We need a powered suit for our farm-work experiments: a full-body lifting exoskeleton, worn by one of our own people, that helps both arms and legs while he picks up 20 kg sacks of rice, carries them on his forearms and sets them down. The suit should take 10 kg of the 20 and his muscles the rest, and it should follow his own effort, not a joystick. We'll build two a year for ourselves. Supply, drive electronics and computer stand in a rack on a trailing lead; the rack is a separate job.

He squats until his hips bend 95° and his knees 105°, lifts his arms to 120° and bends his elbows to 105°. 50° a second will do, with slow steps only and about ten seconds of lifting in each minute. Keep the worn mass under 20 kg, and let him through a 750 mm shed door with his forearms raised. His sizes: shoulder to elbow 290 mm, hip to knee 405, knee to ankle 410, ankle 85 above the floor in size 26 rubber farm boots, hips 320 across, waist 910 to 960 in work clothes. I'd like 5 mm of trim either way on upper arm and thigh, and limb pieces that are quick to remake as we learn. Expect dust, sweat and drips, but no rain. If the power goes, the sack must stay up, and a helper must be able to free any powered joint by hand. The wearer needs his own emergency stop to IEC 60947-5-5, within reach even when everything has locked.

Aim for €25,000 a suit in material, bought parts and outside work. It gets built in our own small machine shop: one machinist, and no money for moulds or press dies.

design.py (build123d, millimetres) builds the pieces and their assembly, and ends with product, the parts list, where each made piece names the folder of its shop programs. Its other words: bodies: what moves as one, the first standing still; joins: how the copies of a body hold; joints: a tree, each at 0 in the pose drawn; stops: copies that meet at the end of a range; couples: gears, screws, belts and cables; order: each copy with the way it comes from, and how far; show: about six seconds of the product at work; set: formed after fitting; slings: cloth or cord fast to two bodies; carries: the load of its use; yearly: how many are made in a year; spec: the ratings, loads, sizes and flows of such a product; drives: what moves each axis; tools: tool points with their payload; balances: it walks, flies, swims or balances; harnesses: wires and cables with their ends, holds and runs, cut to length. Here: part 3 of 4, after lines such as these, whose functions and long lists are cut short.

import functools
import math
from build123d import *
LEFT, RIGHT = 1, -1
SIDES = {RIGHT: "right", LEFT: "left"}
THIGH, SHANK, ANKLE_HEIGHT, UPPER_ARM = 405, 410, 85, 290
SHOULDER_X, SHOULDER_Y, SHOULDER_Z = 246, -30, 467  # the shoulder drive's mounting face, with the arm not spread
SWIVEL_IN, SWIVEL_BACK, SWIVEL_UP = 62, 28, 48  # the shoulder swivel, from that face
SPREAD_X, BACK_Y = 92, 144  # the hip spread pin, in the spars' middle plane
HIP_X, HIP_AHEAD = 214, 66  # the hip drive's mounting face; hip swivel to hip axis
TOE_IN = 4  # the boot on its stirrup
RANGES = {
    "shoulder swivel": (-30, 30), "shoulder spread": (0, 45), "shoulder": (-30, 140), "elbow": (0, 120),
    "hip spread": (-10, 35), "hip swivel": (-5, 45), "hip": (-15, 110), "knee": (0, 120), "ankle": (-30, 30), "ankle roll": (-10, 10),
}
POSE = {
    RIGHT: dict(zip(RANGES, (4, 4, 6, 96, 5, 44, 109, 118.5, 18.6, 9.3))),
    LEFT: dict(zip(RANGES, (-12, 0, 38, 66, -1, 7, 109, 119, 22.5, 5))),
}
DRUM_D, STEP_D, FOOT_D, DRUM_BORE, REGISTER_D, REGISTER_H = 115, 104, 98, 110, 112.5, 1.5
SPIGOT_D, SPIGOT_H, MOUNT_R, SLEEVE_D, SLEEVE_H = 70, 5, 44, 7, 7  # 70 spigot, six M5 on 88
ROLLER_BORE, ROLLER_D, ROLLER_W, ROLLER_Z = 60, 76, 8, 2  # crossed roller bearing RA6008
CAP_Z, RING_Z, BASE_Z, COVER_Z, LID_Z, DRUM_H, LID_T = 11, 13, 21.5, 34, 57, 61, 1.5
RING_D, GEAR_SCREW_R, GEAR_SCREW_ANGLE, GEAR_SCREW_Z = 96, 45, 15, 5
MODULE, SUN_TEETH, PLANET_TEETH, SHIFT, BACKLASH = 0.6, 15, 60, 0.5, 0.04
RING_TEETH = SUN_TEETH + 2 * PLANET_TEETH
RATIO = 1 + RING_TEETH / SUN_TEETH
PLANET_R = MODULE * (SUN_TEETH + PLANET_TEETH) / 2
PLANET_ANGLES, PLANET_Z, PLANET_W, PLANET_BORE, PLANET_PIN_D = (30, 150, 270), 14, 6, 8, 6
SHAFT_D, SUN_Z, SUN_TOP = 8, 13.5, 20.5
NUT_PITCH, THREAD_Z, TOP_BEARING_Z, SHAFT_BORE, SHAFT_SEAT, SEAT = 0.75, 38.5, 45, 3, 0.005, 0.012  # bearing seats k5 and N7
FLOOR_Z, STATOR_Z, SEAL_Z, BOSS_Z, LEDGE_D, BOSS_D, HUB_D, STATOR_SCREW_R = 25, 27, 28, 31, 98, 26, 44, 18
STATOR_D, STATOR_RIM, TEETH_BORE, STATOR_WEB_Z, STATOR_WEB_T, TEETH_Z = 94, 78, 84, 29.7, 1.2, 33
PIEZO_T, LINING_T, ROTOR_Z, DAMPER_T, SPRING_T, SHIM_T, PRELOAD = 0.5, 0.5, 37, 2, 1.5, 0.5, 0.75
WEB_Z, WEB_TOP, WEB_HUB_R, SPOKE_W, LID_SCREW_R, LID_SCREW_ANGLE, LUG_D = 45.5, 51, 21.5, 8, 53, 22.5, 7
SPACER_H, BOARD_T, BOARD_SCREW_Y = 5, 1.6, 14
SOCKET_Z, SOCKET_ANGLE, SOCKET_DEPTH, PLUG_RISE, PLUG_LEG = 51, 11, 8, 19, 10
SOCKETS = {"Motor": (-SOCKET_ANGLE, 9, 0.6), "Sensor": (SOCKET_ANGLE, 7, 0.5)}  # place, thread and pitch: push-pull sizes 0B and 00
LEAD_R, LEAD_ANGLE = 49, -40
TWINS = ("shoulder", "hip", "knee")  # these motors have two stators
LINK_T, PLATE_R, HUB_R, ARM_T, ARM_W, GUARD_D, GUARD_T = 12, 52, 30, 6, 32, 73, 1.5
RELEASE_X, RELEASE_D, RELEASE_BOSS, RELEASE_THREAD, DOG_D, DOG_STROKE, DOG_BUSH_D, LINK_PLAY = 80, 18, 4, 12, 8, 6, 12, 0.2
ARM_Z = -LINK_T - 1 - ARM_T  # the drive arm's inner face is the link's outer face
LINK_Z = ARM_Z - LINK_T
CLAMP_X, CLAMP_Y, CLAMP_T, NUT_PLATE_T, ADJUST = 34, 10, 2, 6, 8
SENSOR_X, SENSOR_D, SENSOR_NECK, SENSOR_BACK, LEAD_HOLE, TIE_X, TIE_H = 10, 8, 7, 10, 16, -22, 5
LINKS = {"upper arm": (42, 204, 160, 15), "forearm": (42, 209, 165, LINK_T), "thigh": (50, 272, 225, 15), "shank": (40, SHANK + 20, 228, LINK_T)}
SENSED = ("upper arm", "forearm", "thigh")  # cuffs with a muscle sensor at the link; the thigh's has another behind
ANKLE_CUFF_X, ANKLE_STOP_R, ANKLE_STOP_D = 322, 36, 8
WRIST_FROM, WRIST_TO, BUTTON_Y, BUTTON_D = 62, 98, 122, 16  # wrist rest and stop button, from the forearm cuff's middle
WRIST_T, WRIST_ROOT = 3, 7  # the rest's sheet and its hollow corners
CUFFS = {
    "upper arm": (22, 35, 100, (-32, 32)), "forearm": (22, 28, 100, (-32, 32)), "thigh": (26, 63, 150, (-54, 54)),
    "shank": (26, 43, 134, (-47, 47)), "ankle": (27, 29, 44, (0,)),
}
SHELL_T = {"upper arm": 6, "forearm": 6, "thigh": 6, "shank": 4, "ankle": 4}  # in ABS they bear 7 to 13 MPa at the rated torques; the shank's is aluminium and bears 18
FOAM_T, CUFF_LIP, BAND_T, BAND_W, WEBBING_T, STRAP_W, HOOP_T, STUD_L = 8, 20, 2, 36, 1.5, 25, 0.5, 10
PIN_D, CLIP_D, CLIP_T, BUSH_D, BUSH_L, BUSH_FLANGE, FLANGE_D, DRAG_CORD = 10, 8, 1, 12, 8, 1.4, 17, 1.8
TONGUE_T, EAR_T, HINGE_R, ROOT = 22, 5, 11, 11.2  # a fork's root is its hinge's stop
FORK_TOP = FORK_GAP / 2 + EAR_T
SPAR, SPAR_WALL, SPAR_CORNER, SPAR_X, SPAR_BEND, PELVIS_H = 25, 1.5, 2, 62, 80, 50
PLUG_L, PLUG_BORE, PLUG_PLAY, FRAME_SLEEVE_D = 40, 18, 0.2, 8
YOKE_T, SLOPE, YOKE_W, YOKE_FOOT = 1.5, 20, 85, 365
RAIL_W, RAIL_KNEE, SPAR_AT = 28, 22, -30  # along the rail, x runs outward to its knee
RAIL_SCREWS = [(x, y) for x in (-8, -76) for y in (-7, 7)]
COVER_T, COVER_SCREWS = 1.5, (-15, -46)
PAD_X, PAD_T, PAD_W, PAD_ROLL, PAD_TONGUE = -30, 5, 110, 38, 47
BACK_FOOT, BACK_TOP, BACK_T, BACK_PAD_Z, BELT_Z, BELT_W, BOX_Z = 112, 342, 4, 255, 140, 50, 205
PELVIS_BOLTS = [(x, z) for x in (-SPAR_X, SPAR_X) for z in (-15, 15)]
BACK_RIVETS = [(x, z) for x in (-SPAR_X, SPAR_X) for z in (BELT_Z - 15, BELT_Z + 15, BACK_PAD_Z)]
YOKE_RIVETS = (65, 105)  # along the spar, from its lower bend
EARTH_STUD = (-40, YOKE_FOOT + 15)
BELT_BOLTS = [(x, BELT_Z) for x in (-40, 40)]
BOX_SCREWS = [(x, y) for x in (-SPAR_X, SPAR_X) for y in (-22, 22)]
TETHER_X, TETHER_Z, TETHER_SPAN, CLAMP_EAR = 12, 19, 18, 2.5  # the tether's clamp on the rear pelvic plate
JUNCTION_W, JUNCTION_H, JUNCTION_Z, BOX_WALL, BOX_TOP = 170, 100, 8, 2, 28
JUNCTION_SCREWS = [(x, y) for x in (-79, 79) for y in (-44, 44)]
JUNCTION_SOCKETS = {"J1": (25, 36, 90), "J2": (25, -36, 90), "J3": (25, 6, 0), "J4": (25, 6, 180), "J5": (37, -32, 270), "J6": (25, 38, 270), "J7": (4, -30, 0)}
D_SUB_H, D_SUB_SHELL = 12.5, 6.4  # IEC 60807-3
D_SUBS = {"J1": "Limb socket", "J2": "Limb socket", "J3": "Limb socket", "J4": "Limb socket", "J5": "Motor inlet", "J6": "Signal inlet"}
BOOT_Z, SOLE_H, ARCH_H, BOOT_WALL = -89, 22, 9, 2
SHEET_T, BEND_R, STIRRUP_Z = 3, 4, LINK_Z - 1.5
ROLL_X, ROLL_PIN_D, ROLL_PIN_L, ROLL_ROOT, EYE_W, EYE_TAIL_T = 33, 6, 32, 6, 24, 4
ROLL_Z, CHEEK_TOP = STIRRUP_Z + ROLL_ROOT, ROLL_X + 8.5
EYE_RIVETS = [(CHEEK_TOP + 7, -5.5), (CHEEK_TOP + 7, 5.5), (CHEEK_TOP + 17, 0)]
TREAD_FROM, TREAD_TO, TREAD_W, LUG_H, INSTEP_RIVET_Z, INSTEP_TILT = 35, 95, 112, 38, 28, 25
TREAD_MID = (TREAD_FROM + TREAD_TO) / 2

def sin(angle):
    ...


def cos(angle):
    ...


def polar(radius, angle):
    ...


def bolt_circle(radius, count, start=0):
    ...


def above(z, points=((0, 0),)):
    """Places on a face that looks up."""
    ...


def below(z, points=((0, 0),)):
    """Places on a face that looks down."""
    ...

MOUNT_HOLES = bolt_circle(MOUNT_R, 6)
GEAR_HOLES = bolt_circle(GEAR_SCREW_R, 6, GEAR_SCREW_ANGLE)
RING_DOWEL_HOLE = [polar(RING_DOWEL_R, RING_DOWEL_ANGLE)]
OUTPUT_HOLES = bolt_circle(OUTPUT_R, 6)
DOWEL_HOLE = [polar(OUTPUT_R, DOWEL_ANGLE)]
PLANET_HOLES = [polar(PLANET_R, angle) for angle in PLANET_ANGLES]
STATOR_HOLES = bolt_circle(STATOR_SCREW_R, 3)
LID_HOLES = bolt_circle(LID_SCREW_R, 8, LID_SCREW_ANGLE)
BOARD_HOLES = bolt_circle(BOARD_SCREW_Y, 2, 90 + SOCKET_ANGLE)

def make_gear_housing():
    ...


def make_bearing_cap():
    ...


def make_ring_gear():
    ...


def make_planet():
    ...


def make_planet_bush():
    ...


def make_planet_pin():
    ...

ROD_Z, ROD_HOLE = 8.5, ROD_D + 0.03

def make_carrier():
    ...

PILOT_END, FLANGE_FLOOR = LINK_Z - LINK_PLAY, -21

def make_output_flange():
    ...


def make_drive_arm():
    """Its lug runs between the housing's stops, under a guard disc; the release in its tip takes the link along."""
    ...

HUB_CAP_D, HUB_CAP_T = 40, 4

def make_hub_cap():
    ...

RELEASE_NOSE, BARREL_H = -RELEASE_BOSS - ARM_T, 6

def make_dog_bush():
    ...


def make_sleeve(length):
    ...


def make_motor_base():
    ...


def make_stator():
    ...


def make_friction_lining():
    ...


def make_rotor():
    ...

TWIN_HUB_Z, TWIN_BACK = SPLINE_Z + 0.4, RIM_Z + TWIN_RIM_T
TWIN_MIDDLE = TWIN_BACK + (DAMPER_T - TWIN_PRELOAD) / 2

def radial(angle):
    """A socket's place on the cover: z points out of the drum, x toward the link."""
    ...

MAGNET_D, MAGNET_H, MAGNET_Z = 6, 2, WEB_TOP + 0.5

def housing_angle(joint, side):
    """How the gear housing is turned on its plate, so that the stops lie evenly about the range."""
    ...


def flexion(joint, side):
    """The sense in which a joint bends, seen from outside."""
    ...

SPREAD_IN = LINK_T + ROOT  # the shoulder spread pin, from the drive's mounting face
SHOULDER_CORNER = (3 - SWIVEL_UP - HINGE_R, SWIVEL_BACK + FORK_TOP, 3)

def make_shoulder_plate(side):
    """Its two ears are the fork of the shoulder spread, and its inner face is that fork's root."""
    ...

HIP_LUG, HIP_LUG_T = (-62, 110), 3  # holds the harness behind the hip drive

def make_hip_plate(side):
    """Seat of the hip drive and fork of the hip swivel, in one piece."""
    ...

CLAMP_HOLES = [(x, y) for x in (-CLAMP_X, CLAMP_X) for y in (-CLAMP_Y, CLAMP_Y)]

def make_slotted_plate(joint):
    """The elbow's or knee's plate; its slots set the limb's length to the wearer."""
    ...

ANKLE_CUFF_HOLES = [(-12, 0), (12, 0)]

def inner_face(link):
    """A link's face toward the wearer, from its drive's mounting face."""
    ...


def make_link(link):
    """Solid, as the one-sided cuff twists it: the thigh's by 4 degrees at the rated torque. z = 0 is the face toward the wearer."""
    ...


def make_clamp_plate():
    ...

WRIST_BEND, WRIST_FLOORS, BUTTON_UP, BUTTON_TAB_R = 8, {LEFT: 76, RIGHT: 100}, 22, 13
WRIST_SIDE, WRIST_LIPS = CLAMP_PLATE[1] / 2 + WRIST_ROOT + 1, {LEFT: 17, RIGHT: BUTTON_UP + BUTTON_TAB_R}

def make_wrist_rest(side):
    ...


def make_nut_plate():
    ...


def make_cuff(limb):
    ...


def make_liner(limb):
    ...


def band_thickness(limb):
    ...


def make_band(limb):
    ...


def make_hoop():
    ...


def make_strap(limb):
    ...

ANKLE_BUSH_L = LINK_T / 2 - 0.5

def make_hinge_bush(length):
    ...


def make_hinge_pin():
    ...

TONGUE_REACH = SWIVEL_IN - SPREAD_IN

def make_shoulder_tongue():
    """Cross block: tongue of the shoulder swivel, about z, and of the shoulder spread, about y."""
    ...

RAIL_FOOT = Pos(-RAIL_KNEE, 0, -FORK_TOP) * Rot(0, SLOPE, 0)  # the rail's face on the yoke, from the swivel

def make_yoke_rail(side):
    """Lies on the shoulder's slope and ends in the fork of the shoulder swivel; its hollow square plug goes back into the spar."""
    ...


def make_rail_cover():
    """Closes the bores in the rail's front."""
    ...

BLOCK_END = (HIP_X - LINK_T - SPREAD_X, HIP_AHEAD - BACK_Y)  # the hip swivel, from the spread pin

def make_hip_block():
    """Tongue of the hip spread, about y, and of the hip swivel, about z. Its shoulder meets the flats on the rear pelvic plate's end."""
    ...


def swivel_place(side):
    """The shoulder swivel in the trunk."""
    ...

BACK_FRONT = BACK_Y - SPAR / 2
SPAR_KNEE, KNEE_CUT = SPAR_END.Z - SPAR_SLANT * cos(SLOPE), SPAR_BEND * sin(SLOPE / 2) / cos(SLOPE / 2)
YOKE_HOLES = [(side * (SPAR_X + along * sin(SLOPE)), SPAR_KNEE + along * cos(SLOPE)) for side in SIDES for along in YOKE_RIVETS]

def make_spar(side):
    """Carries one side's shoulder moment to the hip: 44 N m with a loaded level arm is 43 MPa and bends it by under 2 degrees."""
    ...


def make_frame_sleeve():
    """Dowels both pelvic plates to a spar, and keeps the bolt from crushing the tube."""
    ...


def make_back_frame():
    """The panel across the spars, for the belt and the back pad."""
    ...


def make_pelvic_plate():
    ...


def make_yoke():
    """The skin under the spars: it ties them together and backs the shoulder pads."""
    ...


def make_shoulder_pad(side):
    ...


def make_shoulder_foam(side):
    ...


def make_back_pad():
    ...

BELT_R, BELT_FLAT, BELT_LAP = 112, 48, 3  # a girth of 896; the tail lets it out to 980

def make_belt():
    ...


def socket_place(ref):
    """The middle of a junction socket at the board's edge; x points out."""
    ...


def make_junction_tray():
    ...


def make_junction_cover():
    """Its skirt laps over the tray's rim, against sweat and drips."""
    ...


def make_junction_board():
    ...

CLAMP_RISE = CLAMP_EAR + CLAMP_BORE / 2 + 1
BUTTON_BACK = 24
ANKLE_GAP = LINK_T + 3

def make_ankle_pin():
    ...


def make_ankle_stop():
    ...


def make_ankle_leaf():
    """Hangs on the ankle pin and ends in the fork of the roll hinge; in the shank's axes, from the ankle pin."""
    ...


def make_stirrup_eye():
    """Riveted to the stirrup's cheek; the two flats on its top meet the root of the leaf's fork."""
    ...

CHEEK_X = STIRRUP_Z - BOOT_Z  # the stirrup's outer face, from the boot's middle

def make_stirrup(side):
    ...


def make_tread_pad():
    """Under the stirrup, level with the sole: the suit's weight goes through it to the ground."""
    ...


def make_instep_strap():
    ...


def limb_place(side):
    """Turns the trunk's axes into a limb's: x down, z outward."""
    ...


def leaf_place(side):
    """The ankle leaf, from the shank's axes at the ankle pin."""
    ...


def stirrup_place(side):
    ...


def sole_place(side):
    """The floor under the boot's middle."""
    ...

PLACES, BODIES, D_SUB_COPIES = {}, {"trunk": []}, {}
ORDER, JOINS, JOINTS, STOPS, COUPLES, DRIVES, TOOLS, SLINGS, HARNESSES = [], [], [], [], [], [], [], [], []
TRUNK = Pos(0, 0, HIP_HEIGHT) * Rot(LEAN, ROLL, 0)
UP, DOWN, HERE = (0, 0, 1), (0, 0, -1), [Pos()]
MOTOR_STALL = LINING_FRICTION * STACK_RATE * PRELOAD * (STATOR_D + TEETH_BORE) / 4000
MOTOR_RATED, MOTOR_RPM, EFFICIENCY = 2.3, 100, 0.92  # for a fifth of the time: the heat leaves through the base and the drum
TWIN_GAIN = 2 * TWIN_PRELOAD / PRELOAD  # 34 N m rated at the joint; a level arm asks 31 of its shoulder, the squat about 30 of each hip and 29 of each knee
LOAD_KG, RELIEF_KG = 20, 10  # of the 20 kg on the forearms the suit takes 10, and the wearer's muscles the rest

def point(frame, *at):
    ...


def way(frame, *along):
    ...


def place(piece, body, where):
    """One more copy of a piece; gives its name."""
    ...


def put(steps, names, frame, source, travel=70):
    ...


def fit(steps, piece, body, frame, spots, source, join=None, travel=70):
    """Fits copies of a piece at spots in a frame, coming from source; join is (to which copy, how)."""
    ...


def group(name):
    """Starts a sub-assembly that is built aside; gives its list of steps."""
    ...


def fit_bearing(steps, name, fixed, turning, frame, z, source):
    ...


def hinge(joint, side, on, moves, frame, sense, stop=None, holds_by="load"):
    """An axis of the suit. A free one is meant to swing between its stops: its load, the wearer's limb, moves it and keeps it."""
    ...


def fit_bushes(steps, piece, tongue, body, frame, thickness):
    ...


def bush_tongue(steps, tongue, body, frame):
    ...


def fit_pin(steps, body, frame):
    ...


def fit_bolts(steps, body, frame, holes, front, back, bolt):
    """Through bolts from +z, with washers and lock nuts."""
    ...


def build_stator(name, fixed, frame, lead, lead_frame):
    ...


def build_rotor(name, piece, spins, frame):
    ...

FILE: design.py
def build_motor(name, fixed, case, shaft, twin):
    """The ultrasonic motor as a closed unit. case and shaft: the frames of what stands and what turns."""
    spins, over = f"{name} rotor", Pos(0, 0, 2 * TWIN_MIDDLE) * Rot(180, 0, 0)
    stator, lead = build_stator(f"{name} stator", fixed, case, "Flexible lead", case)
    rotor = build_rotor(spins, "Twin rotor" if twin else "Rotor", spins, shaft)
    if twin:
        build_rotor(f"{name} upper rotor", "Twin rotor", spins, shaft * over)
        JOINS.append([build_stator(f"{name} upper stator", fixed, case * over, "Bridge lead", case)[1], lead, "solder"])
        steps = group(f"{name} cover")
        fit(steps, "Motor cover", fixed, case, HERE, UP)
        fit(steps, "Stator seat", fixed, case, HERE, DOWN)
        put(steps, [f"@{name} upper stator"], case, DOWN)
        fit(steps, "Stator screw", fixed, case * over, above(STATOR_WEB_Z, STATOR_HOLES), UP)
    steps = group(f"{name} motor")
    base = fit(steps, "Motor base", fixed, case, HERE, UP)
    lower = fit_bearing(steps, "Base bearing", fixed, spins, case, SUN_TOP, DOWN)
    fit(steps, "Shaft seal", fixed, case, above(SEAL_Z), UP, (base, "press"))
    put(steps, [f"@{name} stator"], case, UP)
    fit(steps, "Stator screw", fixed, case, above(STATOR_WEB_Z, STATOR_HOLES), UP)
    sun = fit(steps, "Motor shaft", spins, shaft, HERE, DOWN)
    put(steps, [f"@{spins}"], case, UP)
    if twin:
        fit(steps, "Twin damping ring", spins, shaft, above(TWIN_MIDDLE - DAMPER_T / 2), UP, (rotor, "glue"))
        put(steps, [f"@{name} upper rotor"], case, UP)
        nut_z = 2 * TWIN_MIDDLE - TWIN_HUB_Z  # here the nut only keeps the shaft from dropping
    else:
        spring_z = ROTOR_Z + DAMPER_T - PRELOAD
        fit(steps, "Damping ring", spins, shaft, above(ROTOR_Z - PRELOAD / 2), UP, (rotor, "glue"))
        fit(steps, "Plate spring", spins, shaft, above(spring_z), UP)
        fit(steps, "Preload shim", spins, shaft, above(spring_z + SPRING_T), UP)
        nut_z = spring_z + SPRING_T + SHIM_T
    fit(steps, "Preload nut", spins, shaft, above(nut_z), UP)
    fit_bearing(steps, "Cover bearing", fixed, spins, case, TOP_BEARING_Z, UP)
    put(steps, [f"@{name} cover" if twin else place("Motor cover", fixed, case)], case, UP)
    JOINS.append([lower[0], base, "press"])
    return stator, rotor, sun, lead, f"Motor cover-{len(PLACES['Motor cover'])}"


def build_drive(bench, joint, side, fixed, moves, plate, frame, plugs_at):
    """A drive on its plate, with the link that it turns. Gives the link's frame and copy, and what the harness needs."""
    name, sense, limb = f"{SIDES[side]} {joint}", flexion(joint, side), moves.partition(" ")[2]
    housing = frame * Rot(0, 0, housing_angle(joint, side))
    output, case = frame * Rot(0, 0, sense * POSE[side][joint]), frame * Rot(0, 0, plugs_at)
    turned = sense * POSE[side][joint] - housing_angle(joint, side)
    stator, rotor, sun, lead, cover = build_motor(name, fixed, case, housing * Rot(0, 0, RATIO * turned), joint in TWINS)
    hinge(joint, side, fixed, moves, frame * Pos(0, 0, ROLLER_Z + ROLLER_W / 2), sense)
    axis, planets = way(frame, 0, 0, sense), {}
    JOINTS.append({"name": f"{name} rotor", "type": "hinge", "on": fixed, "moves": f"{name} rotor", "at": point(frame, 0, 0, BASE_Z + 3), "axis": axis})
    for k, angle in enumerate(PLANET_ANGLES, 1):
        body = f"{name} planet {k}"
        wheel = output * Rot(0, 0, angle) * Pos(PLANET_R, 0, PLANET_Z) * Rot(0, 0, -(turned + angle) * RING_TEETH / PLANET_TEETH)
        steps = group(body)
        planets[body] = fit(steps, "Planet", body, wheel, HERE, UP)
        fit(steps, "Planet bush", body, wheel, HERE, DOWN, (planets[body], "press"))
        JOINTS.append({"name": body, "type": "hinge", "on": moves, "moves": body, "at": point(wheel, 0, 0, PLANET_W / 2), "axis": axis})

    steps = group(f"{name} carrier")  # dowel and pins are pressed in while the carrier lies on the anvil
    carrier = fit(steps, "Carrier", moves, output, HERE, UP)
    fit(steps, "Output dowel", moves, output, above(ARM_Z + 0.5, DOWEL_HOLE), DOWN, (carrier, "press"), 35)
    rod = fit(steps, "Sensor rod", moves, output, above(ROD_Z), UP, (carrier, "glue"))
    for body in planets:
        put(steps, [f"@{body}"], frame, UP)
    fit(steps, "Planet pin", moves, output, above(0, PLANET_HOLES), UP, (carrier, "press"))

    steps = group(f"{name} magnet")
    holder = fit(steps, "Magnet holder", moves, output, HERE, UP, (rod, "glue"))
    fit(steps, "Sensor magnet", moves, output, above(MAGNET_Z), UP, (holder, "glue"))

    steps = group(f"{name} drive")
    box = fit(steps, "Gear housing", fixed, housing, HERE, UP)
    fit(steps, "Ring dowel", fixed, housing, above(GEAR_SCREW_Z, RING_DOWEL_HOLE), UP, (box, "press"))
    fit(steps, "Output flange", moves, output, HERE, UP)
    fit_bearing(steps, "Output bearing", fixed, moves, housing, ROLLER_Z, UP)
    fit(steps, "Bearing cap", fixed, housing, HERE, UP)
    ring = fit(steps, "Ring gear", fixed, housing, HERE, UP)
    put(steps, [f"@{name} carrier"], frame, UP)
    for body, planet in planets.items():
        COUPLES.append({"follows": body, "drive": name, "ratio": -RING_TEETH / PLANET_TEETH, "between": [planet, ring], "planet": True})
    COUPLES.append({"follows": f"{name} rotor", "drive": name, "ratio": RATIO, "between": [sun, planet], "planet": True})
    put(steps, [f"@{name} motor"], frame, UP)
    fit(steps, "Gear screw", fixed, housing, below(GEAR_SCREW_Z, GEAR_HOLES), DOWN)
    put(steps, [f"@{name} magnet"], frame, UP)
    sockets = [fit(steps, f"{kind} socket", fixed, case * radial(angle), HERE, UP) for kind, (angle, _, _) in SOCKETS.items()]
    fit(steps, "Socket block", fixed, case, HERE, (1, 0, 0), (cover, "glue"), 15)
    fit(steps, "Board spacer", fixed, case, above(WEB_TOP, BOARD_HOLES), UP)
    board = fit(steps, "Angle board", fixed, case * Rot(0, 0, SOCKET_ANGLE), below(WEB_TOP + SPACER_H + BOARD_T), UP)
    last = fit(steps, "Board screw", fixed, case, above(WEB_TOP + SPACER_H + BOARD_T, BOARD_HOLES), UP)
    wire_drum(name, case, sockets, lead, board, last)
    lid = fit(steps, "Drum lid", fixed, case, HERE, UP)
    fit(steps, "Lid screw", fixed, case, above(DRUM_H, LID_HOLES), UP)

    if joint not in TWINS:  # the elbow's plate is ABS
        fit(bench, "Bolt sleeve", fixed, housing, above(-SLEEVE_H, MOUNT_HOLES), DOWN, (plate, "press"), 20)
    put(bench, [f"@{name} drive"], frame, UP, 40)
    fit(bench, "Mount screw", fixed, housing, below(-SLEEVE_H, MOUNT_HOLES), DOWN, travel=25)
    fit(bench, "Drive arm", moves, output, below(ARM_Z + ARM_T), DOWN, travel=28)
    fit(bench, "Output screw", moves, output, below(ARM_Z, OUTPUT_HOLES), DOWN, travel=35)
    steps = group(f"{moves} link")
    link = fit(steps, f"{limb.capitalize()} link", moves, output, above(inner_face(limb)), UP)
    fit(steps, "Dog bush", moves, output, [Pos(RELEASE_X, 0, ARM_Z)], UP, (link, "press"))
    put(bench, [f"@{moves} link"], output, DOWN, 14)
    fit(bench, "Hub cap", moves, output, below(PILOT_END), DOWN, travel=10)
    fit(bench, "Hub screw", moves, output, below(PILOT_END - HUB_CAP_T), DOWN, travel=15)
    release = "Release knob" if joint in ("shoulder", "elbow") else "Release lever"
    put(bench, [place(piece, moves, output * Pos(RELEASE_X, 0, ARM_Z - RELEASE_NOSE)) for piece in (f"{release} barrel", release)], output, UP, 24)
    # No brake is fitted: without power the rotor sticks to the stator, and holds the peak torque
    gain = RATIO * EFFICIENCY * (TWIN_GAIN if joint in TWINS else 1)
    DRIVES.append({"joint": name, "by": [stator, rotor], "rated": round(MOTOR_RATED * gain), "peak": round(MOTOR_STALL * gain), "speed": 6 * MOTOR_RPM / RATIO, "brake": True})
    return {"joint": joint, "frame": frame, "output": output, "case": case, "link": link, "lid": lid, "sockets": sockets, "fixed": fixed, "moves": moves}


def cuff_frame(link_frame, middle, side, face):
    """x toward the limb's front, z into the limb."""
    return link_frame * Location(Plane((middle, 0, face), x_dir=(0, -side, 0), z_dir=(0, 0, -1)))


def rear_lip(limb, y):
    """On the outside of a cuff's rear lip, z into the limb."""
    flat, radius = CUFFS[limb][:2]
    return Location(Plane((-flat - radius, y, radius + CUFF_LIP / 2), x_dir=(0, 0, 1), z_dir=(1, 0, 0)))


def fit_straps(steps, limb, body, frame, places):
    frame = frame * Rot(0, 0, 180 if limb == "thigh" else 0)  # the thigh buckles behind, clear of the elbow
    for y in places:
        rear = frame * rear_lip(limb, y)
        front = rear * Pos(0, 0, 2 * sum(CUFFS[limb][:2]))
        fit(steps, "Buckle", body, front, HERE, UP, travel=15)
        fit(steps, "Buckle nut", body, front, below(-SHELL_T[limb]), DOWN, travel=15)
        band = fit(steps, f"{limb.capitalize()} strap pad", body, rear, above(-band_thickness(limb)), (1, 0, 0), travel=30)
        if limb == "thigh":
            band = fit(steps, "Thigh hoop", body, rear, above(-BAND_T), (1, 0, 0), (band, "glue"), 30)
        fit(steps, f"{limb.capitalize()} strap", body, rear, above(-BAND_T - WEBBING_T), "threaded", (band, "glue" if limb == "thigh" else "sew"))
        fit(steps, "Strap rivet" if limb in SENSED else "Shank rivet", body, rear, above(SHELL_T[limb]), DOWN, travel=15)


def build_cuff(bench, limb, side, drive, outer_face):
    """The cuff inside a link, and the clamp plate outside; the same four screws lock the link's length."""
    body, middle, shell_t = drive["moves"], LINKS[limb][2], SHELL_T[limb]
    frame, clamp = cuff_frame(drive["output"], middle, side, inner_face(limb)), drive["output"] * Pos(middle, 0, 0)
    steps = group(f"{body} cuff")
    shell = fit(steps, f"{limb.capitalize()} cuff", body, frame, HERE, UP)
    fit_straps(steps, limb, body, frame, [side * CUFFS[limb][3][1]] if limb == "shank" else CUFFS[limb][3])
    fit(steps, f"{limb.capitalize()} liner", body, frame, above(shell_t), "threaded", (shell, "glue"))  # it is curled in under the straps
    inside, drive["sensors"] = inner_face(limb) - shell_t, []
    fit(steps, "Nut plate", body, clamp, above(inside - NUT_PLATE_T), DOWN, travel=20)
    put(bench, [f"@{body} cuff"], clamp, DOWN, 10)
    if limb == "forearm":
        drive["rest_at"] = cuff_frame(drive["output"], middle, side, outer_face + CLAMP_T) * Rot(0, 0, 180)
        plate = fit(bench, f"Wrist rest {SIDES[side]}", body, drive["rest_at"], HERE, DOWN, travel=10)
    else:
        plate = fit(bench, "Clamp plate", body, clamp, above(outer_face), UP, travel=10)
    fit(bench, "Screw M5x25" if outer_face == ARM_Z else "Screw M5x40", body, clamp, above(outer_face + CLAMP_T, CLAMP_HOLES), UP, travel=45)
    if limb == "thigh":  # the hamstrings command the hip, and the outer thigh muscle the knee
        lip = frame * rear_lip(limb, 0) * Pos(0, 0, shell_t)
        drive["sensors"].append((fit(bench, "Hamstring sensor", body, lip, HERE, DOWN, travel=20), lip * below(-SENSOR_BACK)[0]))
    if limb in SENSED:
        drive["sensors"].append((fit(bench, "Muscle sensor", body, clamp, below(inside, [(SENSOR_X, 0)]), UP, travel=50), clamp * Pos(SENSOR_X, 0, inside + SENSOR_NECK)))
    drive.update(cuff=shell, cuff_at=frame, clamp=plate, clamp_at=clamp * Pos(TIE_X, 0, outer_face + CLAMP_T))


def build_limb(bench, side, joints, links, length, fixed, plate, frame):
    """Two drives and two links with their cuffs; bench takes the steps."""
    upper, lower = [f"{SIDES[side]} {link}" for link in links]
    first = build_drive(bench, joints[0], side, fixed, upper, plate, frame, 180 - side * sum(RANGES[joints[0]]) / 2)
    middle = first["output"] * Pos(length, 0, ARM_Z + LINK_T)
    plate = fit(bench, f"{joints[1].capitalize()} plate", upper, middle, HERE, UP, travel=10)
    build_cuff(bench, links[0], side, first, ARM_Z + LINK_T)
    second = build_drive(bench, joints[1], side, upper, lower, plate, middle, 180)
    build_cuff(bench, links[1], side, second, ARM_Z)
    return first, second


def build_foot(bench, side, knee):
    shank, hanger, foot, frame = knee["moves"], f"{SIDES[side]} ankle leaf", f"{SIDES[side]} foot", knee["output"]
    ankle = frame * Pos(SHANK, 0, 0)
    tongue = ankle * Pos(0, 0, LINK_Z + LINK_T / 2)
    fit_bushes(bench, "Ankle bush", knee["link"], shank, tongue, LINK_T)
    stop = fit(bench, "Ankle stop", shank, ankle, below(LINK_Z, [(-ANKLE_STOP_R, 0)]), DOWN, (knee["link"], "press"))
    cuff, steps = cuff_frame(frame, ANKLE_CUFF_X, side, LINK_Z), group(f"{foot} cuff")
    fit(steps, "Ankle cuff", shank, cuff, HERE, UP)
    fit_straps(steps, "ankle", shank, cuff, [0])
    put(bench, [f"@{foot} cuff"], frame, DOWN, 10)
    fit(bench, "Tapping screw", shank, frame * Pos(ANKLE_CUFF_X, 0, 0), below(LINK_Z - SHELL_T["ankle"], ANKLE_CUFF_HOLES), DOWN, travel=20)

    pivot, rolled, floor = ankle * leaf_place(side), ankle * stirrup_place(side), ankle * sole_place(side)
    boot, roll_pin = floor * Rot(0, 0, -side * TOE_IN), pivot * Pos(ROLL_X, 0, ROLL_Z) * Rot(-90, 0, 0)
    steps = group(f"{foot} stirrup")
    stirrup = fit(steps, f"Stirrup {SIDES[side]}", foot, rolled, below(STIRRUP_Z, [(CHEEK_TOP, 0)]), DOWN)
    eye = fit(steps, "Stirrup eye", foot, rolled, HERE, UP)
    fit(steps, "Eye rivet", foot, rolled, above(STIRRUP_Z + EYE_TAIL_T, EYE_RIVETS), UP, travel=15)
    leaf = fit(steps, "Ankle leaf", hanger, pivot, HERE, (-1, 0, 0), travel=20)
    fit(steps, "Roll dowel", hanger, roll_pin, above(-ROLL_PIN_L / 2), UP, (leaf, "press"), 40)
    lug = floor * Location(Plane((side * (CHEEK_X - SHEET_T - TREAD_W), -TREAD_MID, INSTEP_RIVET_Z), x_dir=(0, -sin(INSTEP_TILT), cos(INSTEP_TILT)), z_dir=(side, 0, 0)))
    fit(steps, "Instep buckle", foot, lug, above(TREAD_W + SHEET_T), UP, travel=15)
    fit(steps, "Buckle nut", foot, lug, below(TREAD_W), DOWN, travel=15)
    fit(steps, "Tread pad", foot, floor, [Pos(0, -TREAD_MID)], DOWN, (stirrup, "glue"), 20)
    strap = fit(steps, "Instep strap", foot, lug, HERE, "threaded")
    fit(steps, "Instep rivet", foot, lug, above(WEBBING_T), DOWN, travel=15)
    fit(bench, "Ankle pin", hanger, pivot, above(STIRRUP_Z + ANKLE_GAP), UP)
    put(bench, [f"@{foot} stirrup"], pivot, DOWN, 12)
    fit(bench, "Ankle screw", hanger, pivot, below(STIRRUP_Z - SHEET_T), DOWN, travel=20)
    rubber = [place(piece, foot, boot) for piece in (f"Boot foot {SIDES[side]}", f"Boot sole {SIDES[side]}", "Boot toe cap", "Boot heel band")]
    leg = place("Boot leg", shank, ankle * Pos(0, 0, BOOT_Z))
    bench.append({"put": [*rubber, leg], "in_place": "threaded"})  # the wearer steps into the open stirrup and cuff
    JOINS.extend([[rubber[0], strap, "tie"], [leg, f"Ankle strap pad-{len(PLACES['Boot leg'])}", "tie"]])  # the two buckled straps hold the boot
    SLINGS.append([leg, shank, foot])
    hinge("ankle", side, shank, hanger, tongue, flexion("ankle", side), [leaf, stop])
    hinge("ankle roll", side, hanger, foot, roll_pin, 1, [eye, leaf])


def build_leg(side):
    name, pose, body = SIDES[side], POSE[side], f"{SIDES[side]} hip mount"
    spread = TRUNK * Pos(side * SPREAD_X, BACK_Y, 0) * Rot(0, -side * pose["hip spread"], 0)
    pin, fork = spread * Rot(90 * side, 0, 0), spread * Pos(side * BLOCK_END[0], BLOCK_END[1], 0)
    steps = group(f"{name} hip block")
    block = fit(steps, "Hip block", f"{name} hip block", spread, [Rot(0, 90 - 90 * side, 0)], UP)
    for frame in (pin, fork):
        bush_tongue(steps, block, f"{name} hip block", frame)
    put(ORDER, [f"@{name} hip block"], TRUNK, (side, 0, 0))
    fit_pin(ORDER, "trunk", TRUNK * Pos(side * SPREAD_X, BACK_Y, 0) * Rot(90, 0, 0))
    hinge("hip spread", side, "trunk", f"{name} hip block", pin, 1, [block, "Pelvic plate-2"])

    swivel, bench = fork * Rot(0, 0, side * pose["hip swivel"]), []
    frame = swivel * Pos(side * LINK_T, -HIP_AHEAD, 0) * limb_place(side)
    plate = fit(bench, f"Hip plate {name}", body, frame, HERE, UP)
    hinge("hip swivel", side, f"{name} hip block", body, fork, side, [plate, block])
    hip, knee = build_limb(bench, side, ("hip", "knee"), ("thigh", "shank"), THIGH, body, plate, frame)
    build_foot(bench, side, knee)
    group(f"{name} leg").extend(bench)
    put(ORDER, [f"@{name} leg"], swivel, (0, -1, 0), 30)
    fit_pin(ORDER, body, swivel * Rot(0, 0, 180))
    return plate, hip, knee


def rail_place(side):
    """x points outward."""
    return TRUNK * swivel_place(side) * Rot(0, 0, 90 - 90 * side)


def build_arm(side):
    name, block, body, bench = SIDES[side], f"{SIDES[side]} shoulder block", f"{SIDES[side]} shoulder mount", []
    fork, rail = rail_place(side), f"Yoke rail {name}-1"
    under = fork * RAIL_FOOT * Location(Plane((PAD_X, 0, -YOKE_T), x_dir=(0, -side, 0), z_dir=(0, 0, -1)))
    pad = fit(ORDER, f"Shoulder pad {name}", "trunk", under, HERE, UP, travel=20)
    fit(ORDER, "Pad sleeve", "trunk", fork * RAIL_FOOT, above(-YOKE_T - PAD_T, RAIL_SCREWS), DOWN, travel=15)
    fit(ORDER, "Screw M5x16", "trunk", fork * RAIL_FOOT, below(-YOKE_T - PAD_T, RAIL_SCREWS), DOWN, travel=25)
    fit(ORDER, f"Shoulder foam {name}", "trunk", under, above(PAD_T), UP, (pad, "glue"), 20)
    front = fork * RAIL_FOOT * Pos(0, -side * RAIL_W / 2, SPAR / 2) * Rot(90 * side, 0, 0)
    fit(ORDER, "Rail cover", "trunk", front, HERE, UP, travel=10)
    fit(ORDER, "Screw M3x8", "trunk", front, above(COVER_T, [(x, 0) for x in COVER_SCREWS]), UP, travel=15)

    swivel = TRUNK * swivel_place(side) * Rot(0, 0, side * POSE[side]["shoulder swivel"])
    pin = swivel * Pos(side * TONGUE_REACH, 0, 0)
    steps = group(block)
    tongue = fit(steps, "Shoulder tongue", block, swivel, [Rot(0, 0, 90 - 90 * side)], UP)
    ring = bush_tongue(steps, tongue, block, swivel)
    bush_tongue(steps, tongue, block, pin * Rot(90, 0, 0))
    put(ORDER, [f"@{block}"], fork, (1, 0, 0), 30)
    fit_pin(ORDER, "trunk", TRUNK * swivel_place(side))
    hinge("shoulder swivel", side, "trunk", block, fork, side, [tongue, rail], [ring, rail])  # nearly upright: its rings' 0.7 N m of drag keep an empty arm from drifting

    spread = pin * Rot(0, -side * POSE[side]["shoulder spread"], 0)
    frame = spread * Pos(side * SPREAD_IN, -SWIVEL_BACK, -SWIVEL_UP) * limb_place(side)
    plate = fit(bench, f"Shoulder plate {name}", body, frame, HERE, UP)
    hinge("shoulder spread", side, block, body, pin * Rot(90 * side, 0, 0), 1, [plate, tongue])
    shoulder, elbow = build_limb(bench, side, ("shoulder", "elbow"), ("upper arm", "forearm"), UPPER_ARM, body, plate, frame)
    group(f"{name} arm").extend(bench)
    put(ORDER, [f"@{name} arm"], frame, UP, 30)
    fit_pin(ORDER, body, spread * Rot(90, 0, 180))
    TOOLS.append({"on": elbow["cuff"], "at": point(elbow["output"], LINKS["forearm"][2] + CUFFS["forearm"][2] / 2, 0, LINK_Z - 48), "payload_kg": RELIEF_KG / 2})
    return plate, shoulder, elbow


def box_place():
    """The junction box on the back: x to the right, y up, z back."""
    return TRUNK * Location(Plane((0, BACK_Y + SPAR / 2, BOX_Z), x_dir=(-1, 0, 0), z_dir=(0, 1, 0)))


def build_trunk():
    back, half = TRUNK * Pos(0, BACK_Y, 0) * Rot(90, 0, 0), SPAR / 2
    for side, name in SIDES.items():
        steps, fork = group(f"{name} spar"), rail_place(side)
        spar = fit(steps, f"Spar {name}", "trunk", TRUNK, HERE, UP)
        fit(steps, f"Yoke rail {name}", "trunk", fork, HERE, (0, -side, 0), (spar, "glue"))  # epoxy fills the plug's play
        across = fork * RAIL_FOOT * Pos(SPAR_AT, side * (RAIL_W + PLUG_L) / 2, half) * Rot(0, -90, 0)
        fit_bolts(steps, "trunk", across, [(0, 0)], half, -half, "Screw M5x35")
    fit(ORDER, "Pelvic plate", "trunk", back, above(half), UP)
    for name in SIDES.values():
        put(ORDER, [f"@{name} spar"], back, DOWN, 20)
    fit(ORDER, "Pelvic plate", "trunk", back, above(-FORK_TOP), DOWN)
    fit(ORDER, "Frame sleeve", "trunk", back, above(0.02 - FORK_TOP, PELVIS_BOLTS), UP)
    fit_bolts(ORDER, "trunk", back, PELVIS_BOLTS, FORK_TOP, -FORK_TOP, "Screw M5x45")
    fit(ORDER, "Yoke", "trunk", back, above(half), (0, -0.7, 0.7), travel=20)
    fit(ORDER, "Yoke rivet", "trunk", back, above(half + YOKE_T, YOKE_HOLES), UP, travel=15)
    fit(ORDER, "Earth stud", "trunk", back, above(half + YOKE_T, [EARTH_STUD]), UP, travel=20)
    for z in (half, half - 4):  # the ring terminal lies between the two nuts
        fit(ORDER, "Earth nut", "trunk", back, below(z, [EARTH_STUD]), DOWN, travel=20)
    frame = fit(ORDER, "Back frame", "trunk", back, above(half), UP)
    fit(ORDER, "Frame rivet", "trunk", back, above(half + BACK_T, BACK_RIVETS), UP, travel=15)
    steps = group("belt")
    buckle = fit(steps, "Belt buckle", "trunk", back, [Pos(0, BELT_Z, half + BACK_T + 2 * BELT_R + 1.5 * WEBBING_T)], UP)
    fit(steps, "Belt", "trunk", back, [Pos(0, BELT_Z, half + BACK_T)], "threaded", (buckle, "clamp"))
    put(ORDER, ["@belt"], back, UP)
    fit_bolts(ORDER, "trunk", back, BELT_BOLTS, half + BACK_T + WEBBING_T, half, "Screw M5x16")
    box = box_place()
    fit(ORDER, "Junction tray", "trunk", box, HERE, UP)
    fit(ORDER, "Box screw", "trunk", box, above(BOX_WALL, BOX_SCREWS), UP)
    steps = group("junction board")
    board = fit(steps, "Junction board", "trunk", box, above(JUNCTION_Z), UP)
    for ref, piece in D_SUBS.items():
        D_SUB_COPIES[ref] = fit(steps, piece, "trunk", box * socket_place(ref), above(JUNCTION_Z + BOARD_T), UP, (board, "solder"))
    put(ORDER, ["@junction board"], box, UP)
    fit(ORDER, "Junction cover", "trunk", box, HERE, UP)
    fit(ORDER, "Box screw", "trunk", box, above(JUNCTION_Z + BOARD_T + 4, JUNCTION_SCREWS), UP)
    fit(ORDER, "Back pad", "trunk", back, [Pos(0, BACK_PAD_Z, half + BACK_T)], UP, (frame, "glue"))


def build_suit():
    build_trunk()
    arms = {side: build_arm(side) for side in SIDES}
    legs = {side: build_leg(side) for side in SIDES}
    for side in SIDES:
        wire_leg(side, *legs[side])
        wire_arm(side, *arms[side])
    wire_trunk()


# ================================================================ Wiring
# The rack is left out. It holds a fused 24 V 1000 W supply, eight drivers, the computer and a safety relay.
#   Motors: each has a two-phase driver (130 V, 40 kHz, limited to 0.8 A a stator, behind an isolating transformer) and a screened cable, through J5 and its limb's socket.
#   Earth: a green-yellow wire comes through J5 to the D-sub shells. Each drum is earthed by its cable's screen, and again by the motor's common; the frame has a stud on the yoke.
#   Brakes: none are wired; an unpowered rotor sticks to its stator.
#   Sensors: 12 V 0.25 A comes through J6; the junction board fuses it and makes 5 V for eight angle boards and eight muscle sensors, one of each for every drive.
#   Stop: the wearer's button is at his right hand. Both its opening contacts run with the right arm's harness through J7 and J6,
#   in series with the operator's button, to the safety relay, which cuts the drivers' 24 V.
MOTOR_CABLE = {"kind": "4x0.14 screened robot cable, 300 V", "d": 4.4}
TWIN_CABLE = {"kind": "4x0.25 screened robot cable, 300 V", "d": 5}
ANGLE_CABLE = {"kind": "3x0.08 screened robot cable", "d": 3.5}
MUSCLE_CABLE = {"kind": "2x0.14 blue robot cable", "d": 3.5}
STOP_CABLE = {"kind": "4x0.08 robot cable", "d": 3.3}
MOTOR_CORES = (("SIN", "red", 0.8), ("COS", "white", 0.8), ("COM", "black", 1.15), ("FB", "yellow", 0.01))
LIMB_SOCKETS = {"J1": ("RS", "RE"), "J2": ("LS", "LE"), "J3": ("RH", "RK"), "J4": ("LH", "LK")}  # side and joint, by their initials
STOP_CORES = [("STOP1A", "brown", 0.05), ("STOP1B", "white", 0.05), ("STOP2A", "blue", 0.05), ("STOP2B", "black", 0.05)]
EARTH_WIRE, EARTH_PINS = "0.5 mm2 green-yellow", {"J5": 1, "J1": 5}
LIMB_BUNDLE, LINK_BUNDLE = 12.2, 9.7
# Free lengths: to the two plugs, to the lid, the loop round the joint.
LEADS = {"shoulder": (51, 50, 150, 195), "elbow": (100, 100, 180, 190), "hip": (69, 88, 165, 240), "knee": (155, 155)}
MUSCLE_LEADS = {"shoulder": 61, "elbow": 47, "hip": 215, "knee": 61}

# The tether hangs to the floor and trails to the rack: where each of its wraps ends, its way there, the wrap's length and kind.
TETHER_WAY = [
    ("upper", [140, 100, 175], [0.1, 0, -1], 345, "black sleeve"), ("lower", [135, 98, 120], [-0.3, 0, -1], 56, "blue tape"),
    ("touchdown", [20, 92, 12], [-1, 0, 0], 170, None), ("floor", [-195, 150, 12], [-0.9, 0.5, 0], 233, "ties"),
    ("band", [-235, 175, 12], [-0.8, 0.6, 0], 48, "black tape"),
]


def stators(axis):
    return 2 if axis[1] in [joint[0].upper() for joint in TWINS] else 1


def motor_cores(axis):
    return [(f"{axis}_{net}", colour, amps * stators(axis)) for net, colour, amps in MOTOR_CORES]


def angle_cores(axis, on_board=""):
    return [("+5V", "red", 0.02), ("GND", "black", 0.02), (f"{axis}_ANGLE{on_board}", "white", 0.001)]


def muscle_cores(axis):
    return [("+5V", "red", 0.001), (f"{axis}_MUSCLE", "white", 0.001)]

def socket_cables(ref):
    """The cables of a junction socket, each a list of (pin, net, colour, amps). Idle pins part motors from signals."""
    axes = [axis for pair in LIMB_SOCKETS.values() for axis in pair]
    if ref in LIMB_SOCKETS:
        cores = [make(axis) for make in (motor_cores, angle_cores, muscle_cores) for axis in LIMB_SOCKETS[ref]]
        pins = [(1, 2, 14, 15), (3, 4, 16, 17), (7, 20, 8), (9, 22, 10), (12, 24), (13, 25)]
    elif ref == "J5":
        cores, pins = map(motor_cores, axes), [(k, k + 1, k + 19, k + 20) for k in range(2, 18, 2)]
    elif ref == "J6":
        colours = ("green", "yellow", "grey", "pink", "violet", "orange", "grey-pink", "red-blue")
        signals = [[(f"{axis}_{kind}", colour, 0.001) for axis, colour in zip(axes, colours)] for kind in ("ANGLE", "MUSCLE")]
        cores = [signals[0] + STOP_CORES[:2] + [("+12V", "red", 0.25)], signals[1] + STOP_CORES[2:] + [("GND", "white", 0.25)]]
        pins = [range(1, 12), range(14, 25)]
    else:
        cores, pins = [STOP_CORES], [range(1, 5)]
    return [[(pin, *core) for pin, core in zip(*cable)] for cable in zip(pins, cores)]


def cable(kind, start, end, cores):
    return {**kind, "from": start, "to": end, "cores": [[net, str(pin), str(k), colour, amps] for k, (pin, net, colour, amps) in enumerate(cores, 1)]}


def wire_end(on, by, frame, **more):
    """Wires that leave along a frame's z and lie side by side along its y."""
    return {"on": on, "by": by, "at": point(frame, 0, 0, 0), "out": way(frame, *UP), "row": way(frame, 0, 1, 0), **more}


def junction_end(ref, **more):
    mouth = box_place() * socket_place(ref) * Pos(D_SUB_SHELL, 0, JUNCTION_Z + BOARD_T + D_SUB_H / 2) * Rot(0, 90, 0)
    return wire_end(D_SUB_COPIES[ref], f"D-sub {JUNCTION_SOCKETS[ref][0]}", mouth, **more)


def tie(on, body, frame, bundle):
    """Sticks a tie mount on a face; the bundle runs over it along x."""
    mount = fit(ORDER, "Tie mount", body, frame, HERE, UP, (on, "glue"), 8)
    return {"tie": mount, "at": point(frame, 0, 0, TIE_H + bundle / 2 + 0.2), "along": way(frame, 1, 0, 0)}


def wire_drum(name, case, sockets, lead, board, last):
    """From the two sockets to the piezo ring's lead and to the angle board."""
    axis = "".join(word[0] for word in name.upper().split())
    inner = [case * radial(angle) * below(-SOCKET_DEPTH)[0] for angle in (-SOCKET_ANGLE, SOCKET_ANGLE)]
    pads = case * radial(LEAD_ANGLE) * below(LEAD_R - DRUM_D / 2)[0]
    bight = point(case, *polar(32, (LEAD_ANGLE - SOCKET_ANGLE) / 2), SOCKET_Z)
    jobs = (("piezo", wire_end(lead, "solder", pads * Rot(0, 0, 180), pitch=1.8), [42, bight], motor_cores(axis)), ("angle", {"board": board, "ref": "J1"}, [27], angle_cores(axis, ">ANGLE")))
    for socket, frame, (title, end, run, cores) in zip(sockets, inner, jobs):
        HARNESSES.append({
            "name": f"{name} {title} wires", "after": last, "ends": {"socket": wire_end(socket, "solder", frame, pitch=1), "unit": end}, "runs": [["socket", *run, "unit"]],
            "wires": [[net, f"socket.{k}", f"unit.{k}", f"AWG{24 if amps > 1.2 else 28} {colour} PTFE 600 V", amps] for k, (net, colour, amps) in enumerate(cores, 1)],
        })


def wire_limb(name, ref, side, drives, holds, runs):
    """From the root the bundle crosses each drum, is tied on its axis, and loops down to the link."""
    ends, start = {"box": junction_end(ref, keyed="hood in the colour of its socket")}, "root"
    muscles = iter(enumerate(drives, 1))
    for k, (drive, bundle) in enumerate(zip(drives, (LINK_BUNDLE, MUSCLE_CABLE["d"] + STOP_CABLE["d"] * (side == RIGHT))), 1):
        joint = drive["joint"]
        for (kind, (angle, _, _)), socket, length in zip(SOCKETS.items(), drive["sockets"], LEADS[joint][:2][::side]):
            frame, end = drive["case"] * radial(angle), f"{kind.lower()}{k}"
            plug = fit(ORDER, f"{kind} plug", drive["fixed"], frame, HERE, UP, (socket, "snap"), 8)
            ends[end] = wire_end(socket, f"push-pull {4 if kind == 'Motor' else 3}", frame * Pos(PLUG_LEG, 0, PLUG_RISE) * Rot(0, 90, 0), drawn=plug, keyed="by its size and its reach")
            runs.append([start, length, end])
        across = drive["frame"] * Pos(0, 0, DRUM_H) * Rot(0, 0, flexion(joint, side) * sum(RANGES[joint]) / 2)
        on_lid = tie(drive["lid"], drive["fixed"], across, bundle)
        if not drive["sensors"]:  # every lid has its mount, but no cable runs on below the knee
            break
        to_lid, loop = LEADS[joint][2:]
        holds[f"lid{k}"] = on_lid
        holds[f"link{k}"] = tie(drive["clamp"], drive["moves"], drive["clamp_at"], bundle)
        runs.append([start, to_lid, point(drive["case"], DRUM_D / 2 + 10, 0, DRUM_H + 5), f"lid{k}", loop, point(drive["output"], DRUM_D / 2 + 20, 0, DRUM_H + 8), f"link{k}"])
        start = f"link{k}"
        for (sensor, frame), (n, served) in zip(drive["sensors"], muscles):
            ends[f"muscle{n}"] = wire_end(sensor, "lead", frame)
            bight = point(frame, -25, 0, 22) if served["joint"] == "hip" else point(drive["clamp_at"], SENSOR_X - TIE_X - 2, 0, 0)
            runs.append([start, MUSCLE_LEADS[served["joint"]], bight, f"muscle{n}"])
    motor_cables = [TWIN_CABLE if drive["joint"] in TWINS else MOTOR_CABLE for drive in drives]
    targets = zip((*motor_cables, ANGLE_CABLE, ANGLE_CABLE, MUSCLE_CABLE, MUSCLE_CABLE), [f"{end}{k}" for end in ("motor", "sensor", "muscle") for k in (1, 2)])
    HARNESSES.append({"name": name, "ends": ends, "holds": holds, "runs": runs, "cables": [cable(kind, "box", end, cores) for (kind, end), cores in zip(targets, socket_cables(ref))]})


def wire_stop(harness, elbow):
    """The stop button on the wrist rest's tab; its lead runs under the rest and on with the arm's harness."""
    rest, body, corner = elbow["rest_at"], elbow["moves"], WRIST_BEND + WRIST_T
    floor, tab = WRIST_SIDE + corner, WRIST_FLOORS[RIGHT] + 2 * corner
    frame = rest * Pos(WRIST_SIDE - BUTTON_UP, -BUTTON_Y, tab - WRIST_T) * Rot(0, 180, 0)
    button = fit(ORDER, "Stop button", body, frame, HERE, UP, travel=30)
    fit(ORDER, "Button nut", body, frame, below(-WRIST_T), DOWN, travel=30)
    harness["ends"].update(stop={"board": "Junction board-1", "ref": "J7"}, button=wire_end(button, "mould", frame * Pos(0, 7, 6 - BUTTON_BACK) * Rot(-90, 0, 0)))
    harness["holds"]["wrist"] = tie(elbow["clamp"], body, rest * Pos(floor, -(WRIST_FROM + WRIST_TO) / 2, tab / 2) * Rot(0, 90, 0) * Rot(0, 0, 180), STOP_CABLE["d"])
    harness["holds"]["cover"] = tie("Junction cover-1", "trunk", box_place() * Pos(68, 20, BOX_TOP) * Rot(0, 0, 90), STOP_CABLE["d"])
    harness["runs"] += [
        ["stop", 95, point(box_place(), 108, -22, 28), "cover", 200, "nape"],
        ["link2", 145, point(rest, floor - 4, -WRIST_FROM - 4, -4), "wrist", 130, point(rest, floor - 10, -WRIST_FROM - 20, tab + 14), "button"],
    ]
    harness["cables"].append(cable(STOP_CABLE, "stop", "button", *socket_cables("J7")))


def wire_arm(side, plate, shoulder, elbow):
    x, y, radius = SHOULDER_CORNER
    rear = math.degrees(math.atan2(y, x) - math.acos((PLATE_R - radius) / math.hypot(x, y)))  # the way the plate's rear edge faces
    edge = shoulder["frame"] * Rot(0, 0, side * rear) * Pos(PLATE_R, side * 40, -LINK_T / 2) * Rot(0, 90, 0) * Rot(0, 0, 180)
    nape = box_place() * Pos(-side * SPAR_X, SPAR_KNEE - BOX_Z) * Rot(0, 0, 90 + side * SLOPE) * Pos(YOKE_RIVETS[1], 0)
    holds = {"nape": tie(f"Spar {SIDES[side]}-1", "trunk", nape, LIMB_BUNDLE), "root": tie(plate, shoulder["fixed"], edge, LIMB_BUNDLE)}
    runs = [["box", 140, "nape", 295, point(TRUNK, side * 160, 110, SHOULDER_Z + 60), "root"]]
    wire_limb(f"{SIDES[side]} arm harness", "J1" if side == RIGHT else "J2", side, (shoulder, elbow), holds, runs)
    if side == RIGHT:
        stud = TRUNK * Pos(EARTH_STUD[0], BACK_FRONT + 3.2, EARTH_STUD[1]) * Rot(0, 170, 0)
        HARNESSES[-1]["ends"]["earth"] = wire_end("Earth stud-1", "ring M4", stud)
        HARNESSES[-1]["runs"].append(["box", 90, "earth"])
        HARNESSES[-1]["wires"] = [["PE", f"box.{EARTH_PINS['J1']}", "earth.1", EARTH_WIRE]]
        wire_stop(HARNESSES[-1], elbow)


def wire_leg(side, plate, hip, knee):
    x, y = HIP_LUG[0], side * HIP_LUG[1]
    lug = hip["frame"] * Pos(x, y) * Rot(0, 0, math.degrees(math.atan2(-y, -x)))
    runs = [["box", 235, point(TRUNK, side * 185, BACK_Y + 30, BOX_Z - 25), "root"]]
    wire_limb(f"{SIDES[side]} leg harness", "J3" if side == RIGHT else "J4", side, (hip, knee), {"root": tie(plate, hip["fixed"], lug, LIMB_BUNDLE)}, runs)


def wire_trunk():
    grey = {count: {**kind, "kind": kind["kind"].replace("screened robot", "grey screened")} for count, kind in ((1, MOTOR_CABLE), (2, TWIN_CABLE))}
    cables = [cable(grey[stators(cores[0][1])], "motors", "rack", cores) for cores in socket_cables("J5")]
    cables += [cable({"kind": "12x0.14 blue screened cable", "d": 6.3}, "signals", "rack", cores) for cores in socket_cables("J6")]
    for k, core in enumerate((core for one in cables for core in one["cores"]), 1):
        core[2] = str(k)
    frame = box_place() * Pos(-TETHER_X, TETHER_Z - BOX_Z, EAR_T)
    clamp = fit(ORDER, "Tether clamp", "trunk", frame, HERE, UP)
    fit(ORDER, "Screw M3x8", "trunk", frame, above(CLAMP_EAR, bolt_circle(TETHER_SPAN, 2)), UP)
    starts = ["grip"] + [row[0] for row in TETHER_WAY]
    wraps = [{"via": [start, length, name], **({"cover": cover} if cover else {})} for start, (name, _, _, length, cover) in zip(starts, TETHER_WAY)]
    HARNESSES.append({
        "name": "tether",
        "ends": {"motors": junction_end("J5"), "signals": junction_end("J6", keyed="the only 25-way one with pins on the box"),
                 "rack": {"by": "open", "at": [-300, 232, 12], "out": [0.7, -0.7, 0]}},
        "holds": {"grip": {"by": clamp, "at": point(frame, 0, 0, CLAMP_RISE), "along": way(frame, 0, -1, 0)},
                  **{name: {"at": at, "along": along} for name, at, along, _, _ in TETHER_WAY}},
        "runs": [{"via": ["motors", 105, "grip"], "cover": "ties"}, ["signals", 115, "grip"], *wraps, [TETHER_WAY[-1][0], 87, "rack"]],
        "cables": cables,
        "wires": [["PE", f"motors.{EARTH_PINS['J5']}", f"rack.{k + 1}", EARTH_WIRE]],
    })


# ================================================================ The product
BLACK_ABS, BLACK_ANODISED, DARK_ANODISED = "#1a1b1d plastic", "#1f2022 anodised aluminium", "#45484e anodised aluminium"
BLUE_FOAM, WEBBING = "#6db4d6 foam", "#141415 fabric"
BOOT, ROLLER_BEARING = "farm boots with rubber feet, toe caps and fabric legs, size 26", "crossed roller bearing RA6008, 60 x 76 x 8, sealed"
PLUNGER = "cam-action indexing plunger M12 x 1, 8 mm pin, stroke 6, with rest position and "


def made(folder, material, finish, **more):
    return {"folder": folder, "material": material, "finish": finish, **more}


def thread(male, d, pitch, z0, z1, x=0):
    return {"male": male, "d": d, "pitch": pitch, "from": [x, 0, z0], "to": [x, 0, z1]}


def posture(**angles):
    """Moves both sides to angles that are measured from standing."""
    return {f"{name} {joint}": angle - POSE[side][joint] for side, name in SIDES.items() for joint, angle in ((key.replace("_", " "), value) for key, value in angles.items())}


def copies(name, piece):
    return [where * piece for where in PLACES[name]]


build_suit()

if __name__ == "__main__":
    assembly = Compound(children=[
        *copies("Back frame", make_back_frame()),  # Back frame
        *copies("Pelvic plate", make_pelvic_plate()),  # Pelvic plate
        *copies("Yoke", make_yoke()),  # Yoke
        *copies("Spar right", make_spar(RIGHT)),  # Spar right
        *copies("Spar left", make_spar(LEFT)),  # Spar left
        *copies("Frame sleeve", make_frame_sleeve()),  # Frame sleeve
        *copies("Yoke rail right", make_yoke_rail(RIGHT)),  # Yoke rail right
        *copies("Yoke rail left", make_yoke_rail(LEFT)),  # Yoke rail left
        *copies("Rail cover", make_rail_cover()),  # Rail cover
        *copies("Shoulder tongue", make_shoulder_tongue()),  # Shoulder tongue
        *copies("Hip block", make_hip_block()),  # Hip block
        *copies("Hinge bush", make_hinge_bush(BUSH_L)),  # Hinge bush
        *copies("Ankle bush", make_hinge_bush(ANKLE_BUSH_L)),  # Ankle bush
        *copies("Hinge pin", make_hinge_pin()),  # Hinge pin
        *copies("Back pad", make_back_pad()),  # Back pad
        *copies("Belt", make_belt()),  # Belt
        *copies("Junction tray", make_junction_tray()),  # Junction tray
        *copies("Junction cover", make_junction_cover()),  # Junction cover
        *copies("Junction board", make_junction_board()),  # Junction board
        *copies("Shoulder pad right", make_shoulder_pad(RIGHT)),  # Shoulder pad right
        *copies("Shoulder foam right", make_shoulder_foam(RIGHT)),  # Shoulder foam right
        *copies("Shoulder plate right", make_shoulder_plate(RIGHT)),  # Shoulder plate right
        *copies("Hip plate right", make_hip_plate(RIGHT)),  # Hip plate right
        *copies("Stirrup right", make_stirrup(RIGHT)),  # Stirrup right
        *copies("Wrist rest right", make_wrist_rest(RIGHT)),  # Wrist rest right
        *copies("Shoulder pad left", make_shoulder_pad(LEFT)),  # Shoulder pad left
        *copies("Shoulder foam left", make_shoulder_foam(LEFT)),  # Shoulder foam left
        *copies("Shoulder plate left", make_shoulder_plate(LEFT)),  # Shoulder plate left
        *copies("Hip plate left", make_hip_plate(LEFT)),  # Hip plate left
        *copies("Stirrup left", make_stirrup(LEFT)),  # Stirrup left
        *copies("Wrist rest left", make_wrist_rest(LEFT)),  # Wrist rest left
        *copies("Elbow plate", make_slotted_plate("elbow")),  # Elbow plate
        *copies("Knee plate", make_slotted_plate("knee")),  # Knee plate
        *copies("Upper arm link", make_link("upper arm")),  # Upper arm link
        *copies("Upper arm liner", make_liner("upper arm")),  # Upper arm liner
        *copies("Upper arm cuff", make_cuff("upper arm")),  # Upper arm cuff
        *copies("Upper arm strap", make_strap("upper arm")),  # Upper arm strap
        *copies("Upper arm strap pad", make_band("upper arm")),  # Upper arm strap pad
        *copies("Forearm link", make_link("forearm")),  # Forearm link
        *copies("Forearm liner", make_liner("forearm")),  # Forearm liner
        *copies("Forearm cuff", make_cuff("forearm")),  # Forearm cuff
        *copies("Forearm strap", make_strap("forearm")),  # Forearm strap
        *copies("Forearm strap pad", make_band("forearm")),  # Forearm strap pad
        *copies("Thigh link", make_link("thigh")),  # Thigh link
        *copies("Thigh liner", make_liner("thigh")),  # Thigh liner
        *copies("Thigh cuff", make_cuff("thigh")),  # Thigh cuff
        *copies("Thigh strap", make_strap("thigh")),  # Thigh strap
        *copies("Thigh hoop", make_hoop()),  # Thigh hoop
        *copies("Thigh strap pad", make_band("thigh")),  # Thigh strap pad
        *copies("Shank link", make_link("shank")),  # Shank link
        *copies("Shank liner", make_liner("shank")),  # Shank liner
        *copies("Shank cuff", make_cuff("shank")),  # Shank cuff
        *copies("Shank strap", make_strap("shank")),  # Shank strap
        *copies("Shank strap pad", make_band("shank")),  # Shank strap pad
        *copies("Ankle cuff", make_cuff("ankle")),  # Ankle cuff
        *copies("Ankle strap", make_strap("ankle")),  # Ankle strap
        *copies("Ankle strap pad", make_band("ankle")),  # Ankle strap pad
        *copies("Clamp plate", make_clamp_plate()),  # Clamp plate
        *copies("Nut plate", make_nut_plate()),  # Nut plate
        *copies("Ankle pin", make_ankle_pin()),  # Ankle pin
        *copies("Ankle stop", make_ankle_stop()),  # Ankle stop
        *copies("Ankle leaf", make_ankle_leaf()),  # Ankle leaf
        *copies("Stirrup eye", make_stirrup_eye()),  # Stirrup eye
        *copies("Tread pad", make_tread_pad()),  # Tread pad
        *copies("Instep strap", make_instep_strap()),  # Instep strap
        *copies("Gear housing", make_gear_housing()),  # Gear housing
        *copies("Bearing cap", make_bearing_cap()),  # Bearing cap
        *copies("Ring gear", make_ring_gear()),  # Ring gear
        *copies("Planet", make_planet()),  # Planet
        *copies("Planet bush", make_planet_bush()),  # Planet bush
        *copies("Planet pin", make_planet_pin()),  # Planet pin
        *copies("Carrier", make_carrier()),  # Carrier
        *copies("Output flange", make_output_flange()),  # Output flange
        *copies("Drive arm", make_drive_arm()),  # Drive arm
        *copies("Hub cap", make_hub_cap()),  # Hub cap
        *copies("Dog bush", make_dog_bush()),  # Dog bush
        *copies("Bolt sleeve", make_sleeve(SLEEVE_H)),  # Bolt sleeve
        *copies("Motor base", make_motor_base()),  # Motor base
        *copies("Stator", make_stator()),  # Stator
        *copies("Friction lining", make_friction_lining()),  # Friction lining
        *copies("Rotor", make_rotor()),  # Rotor
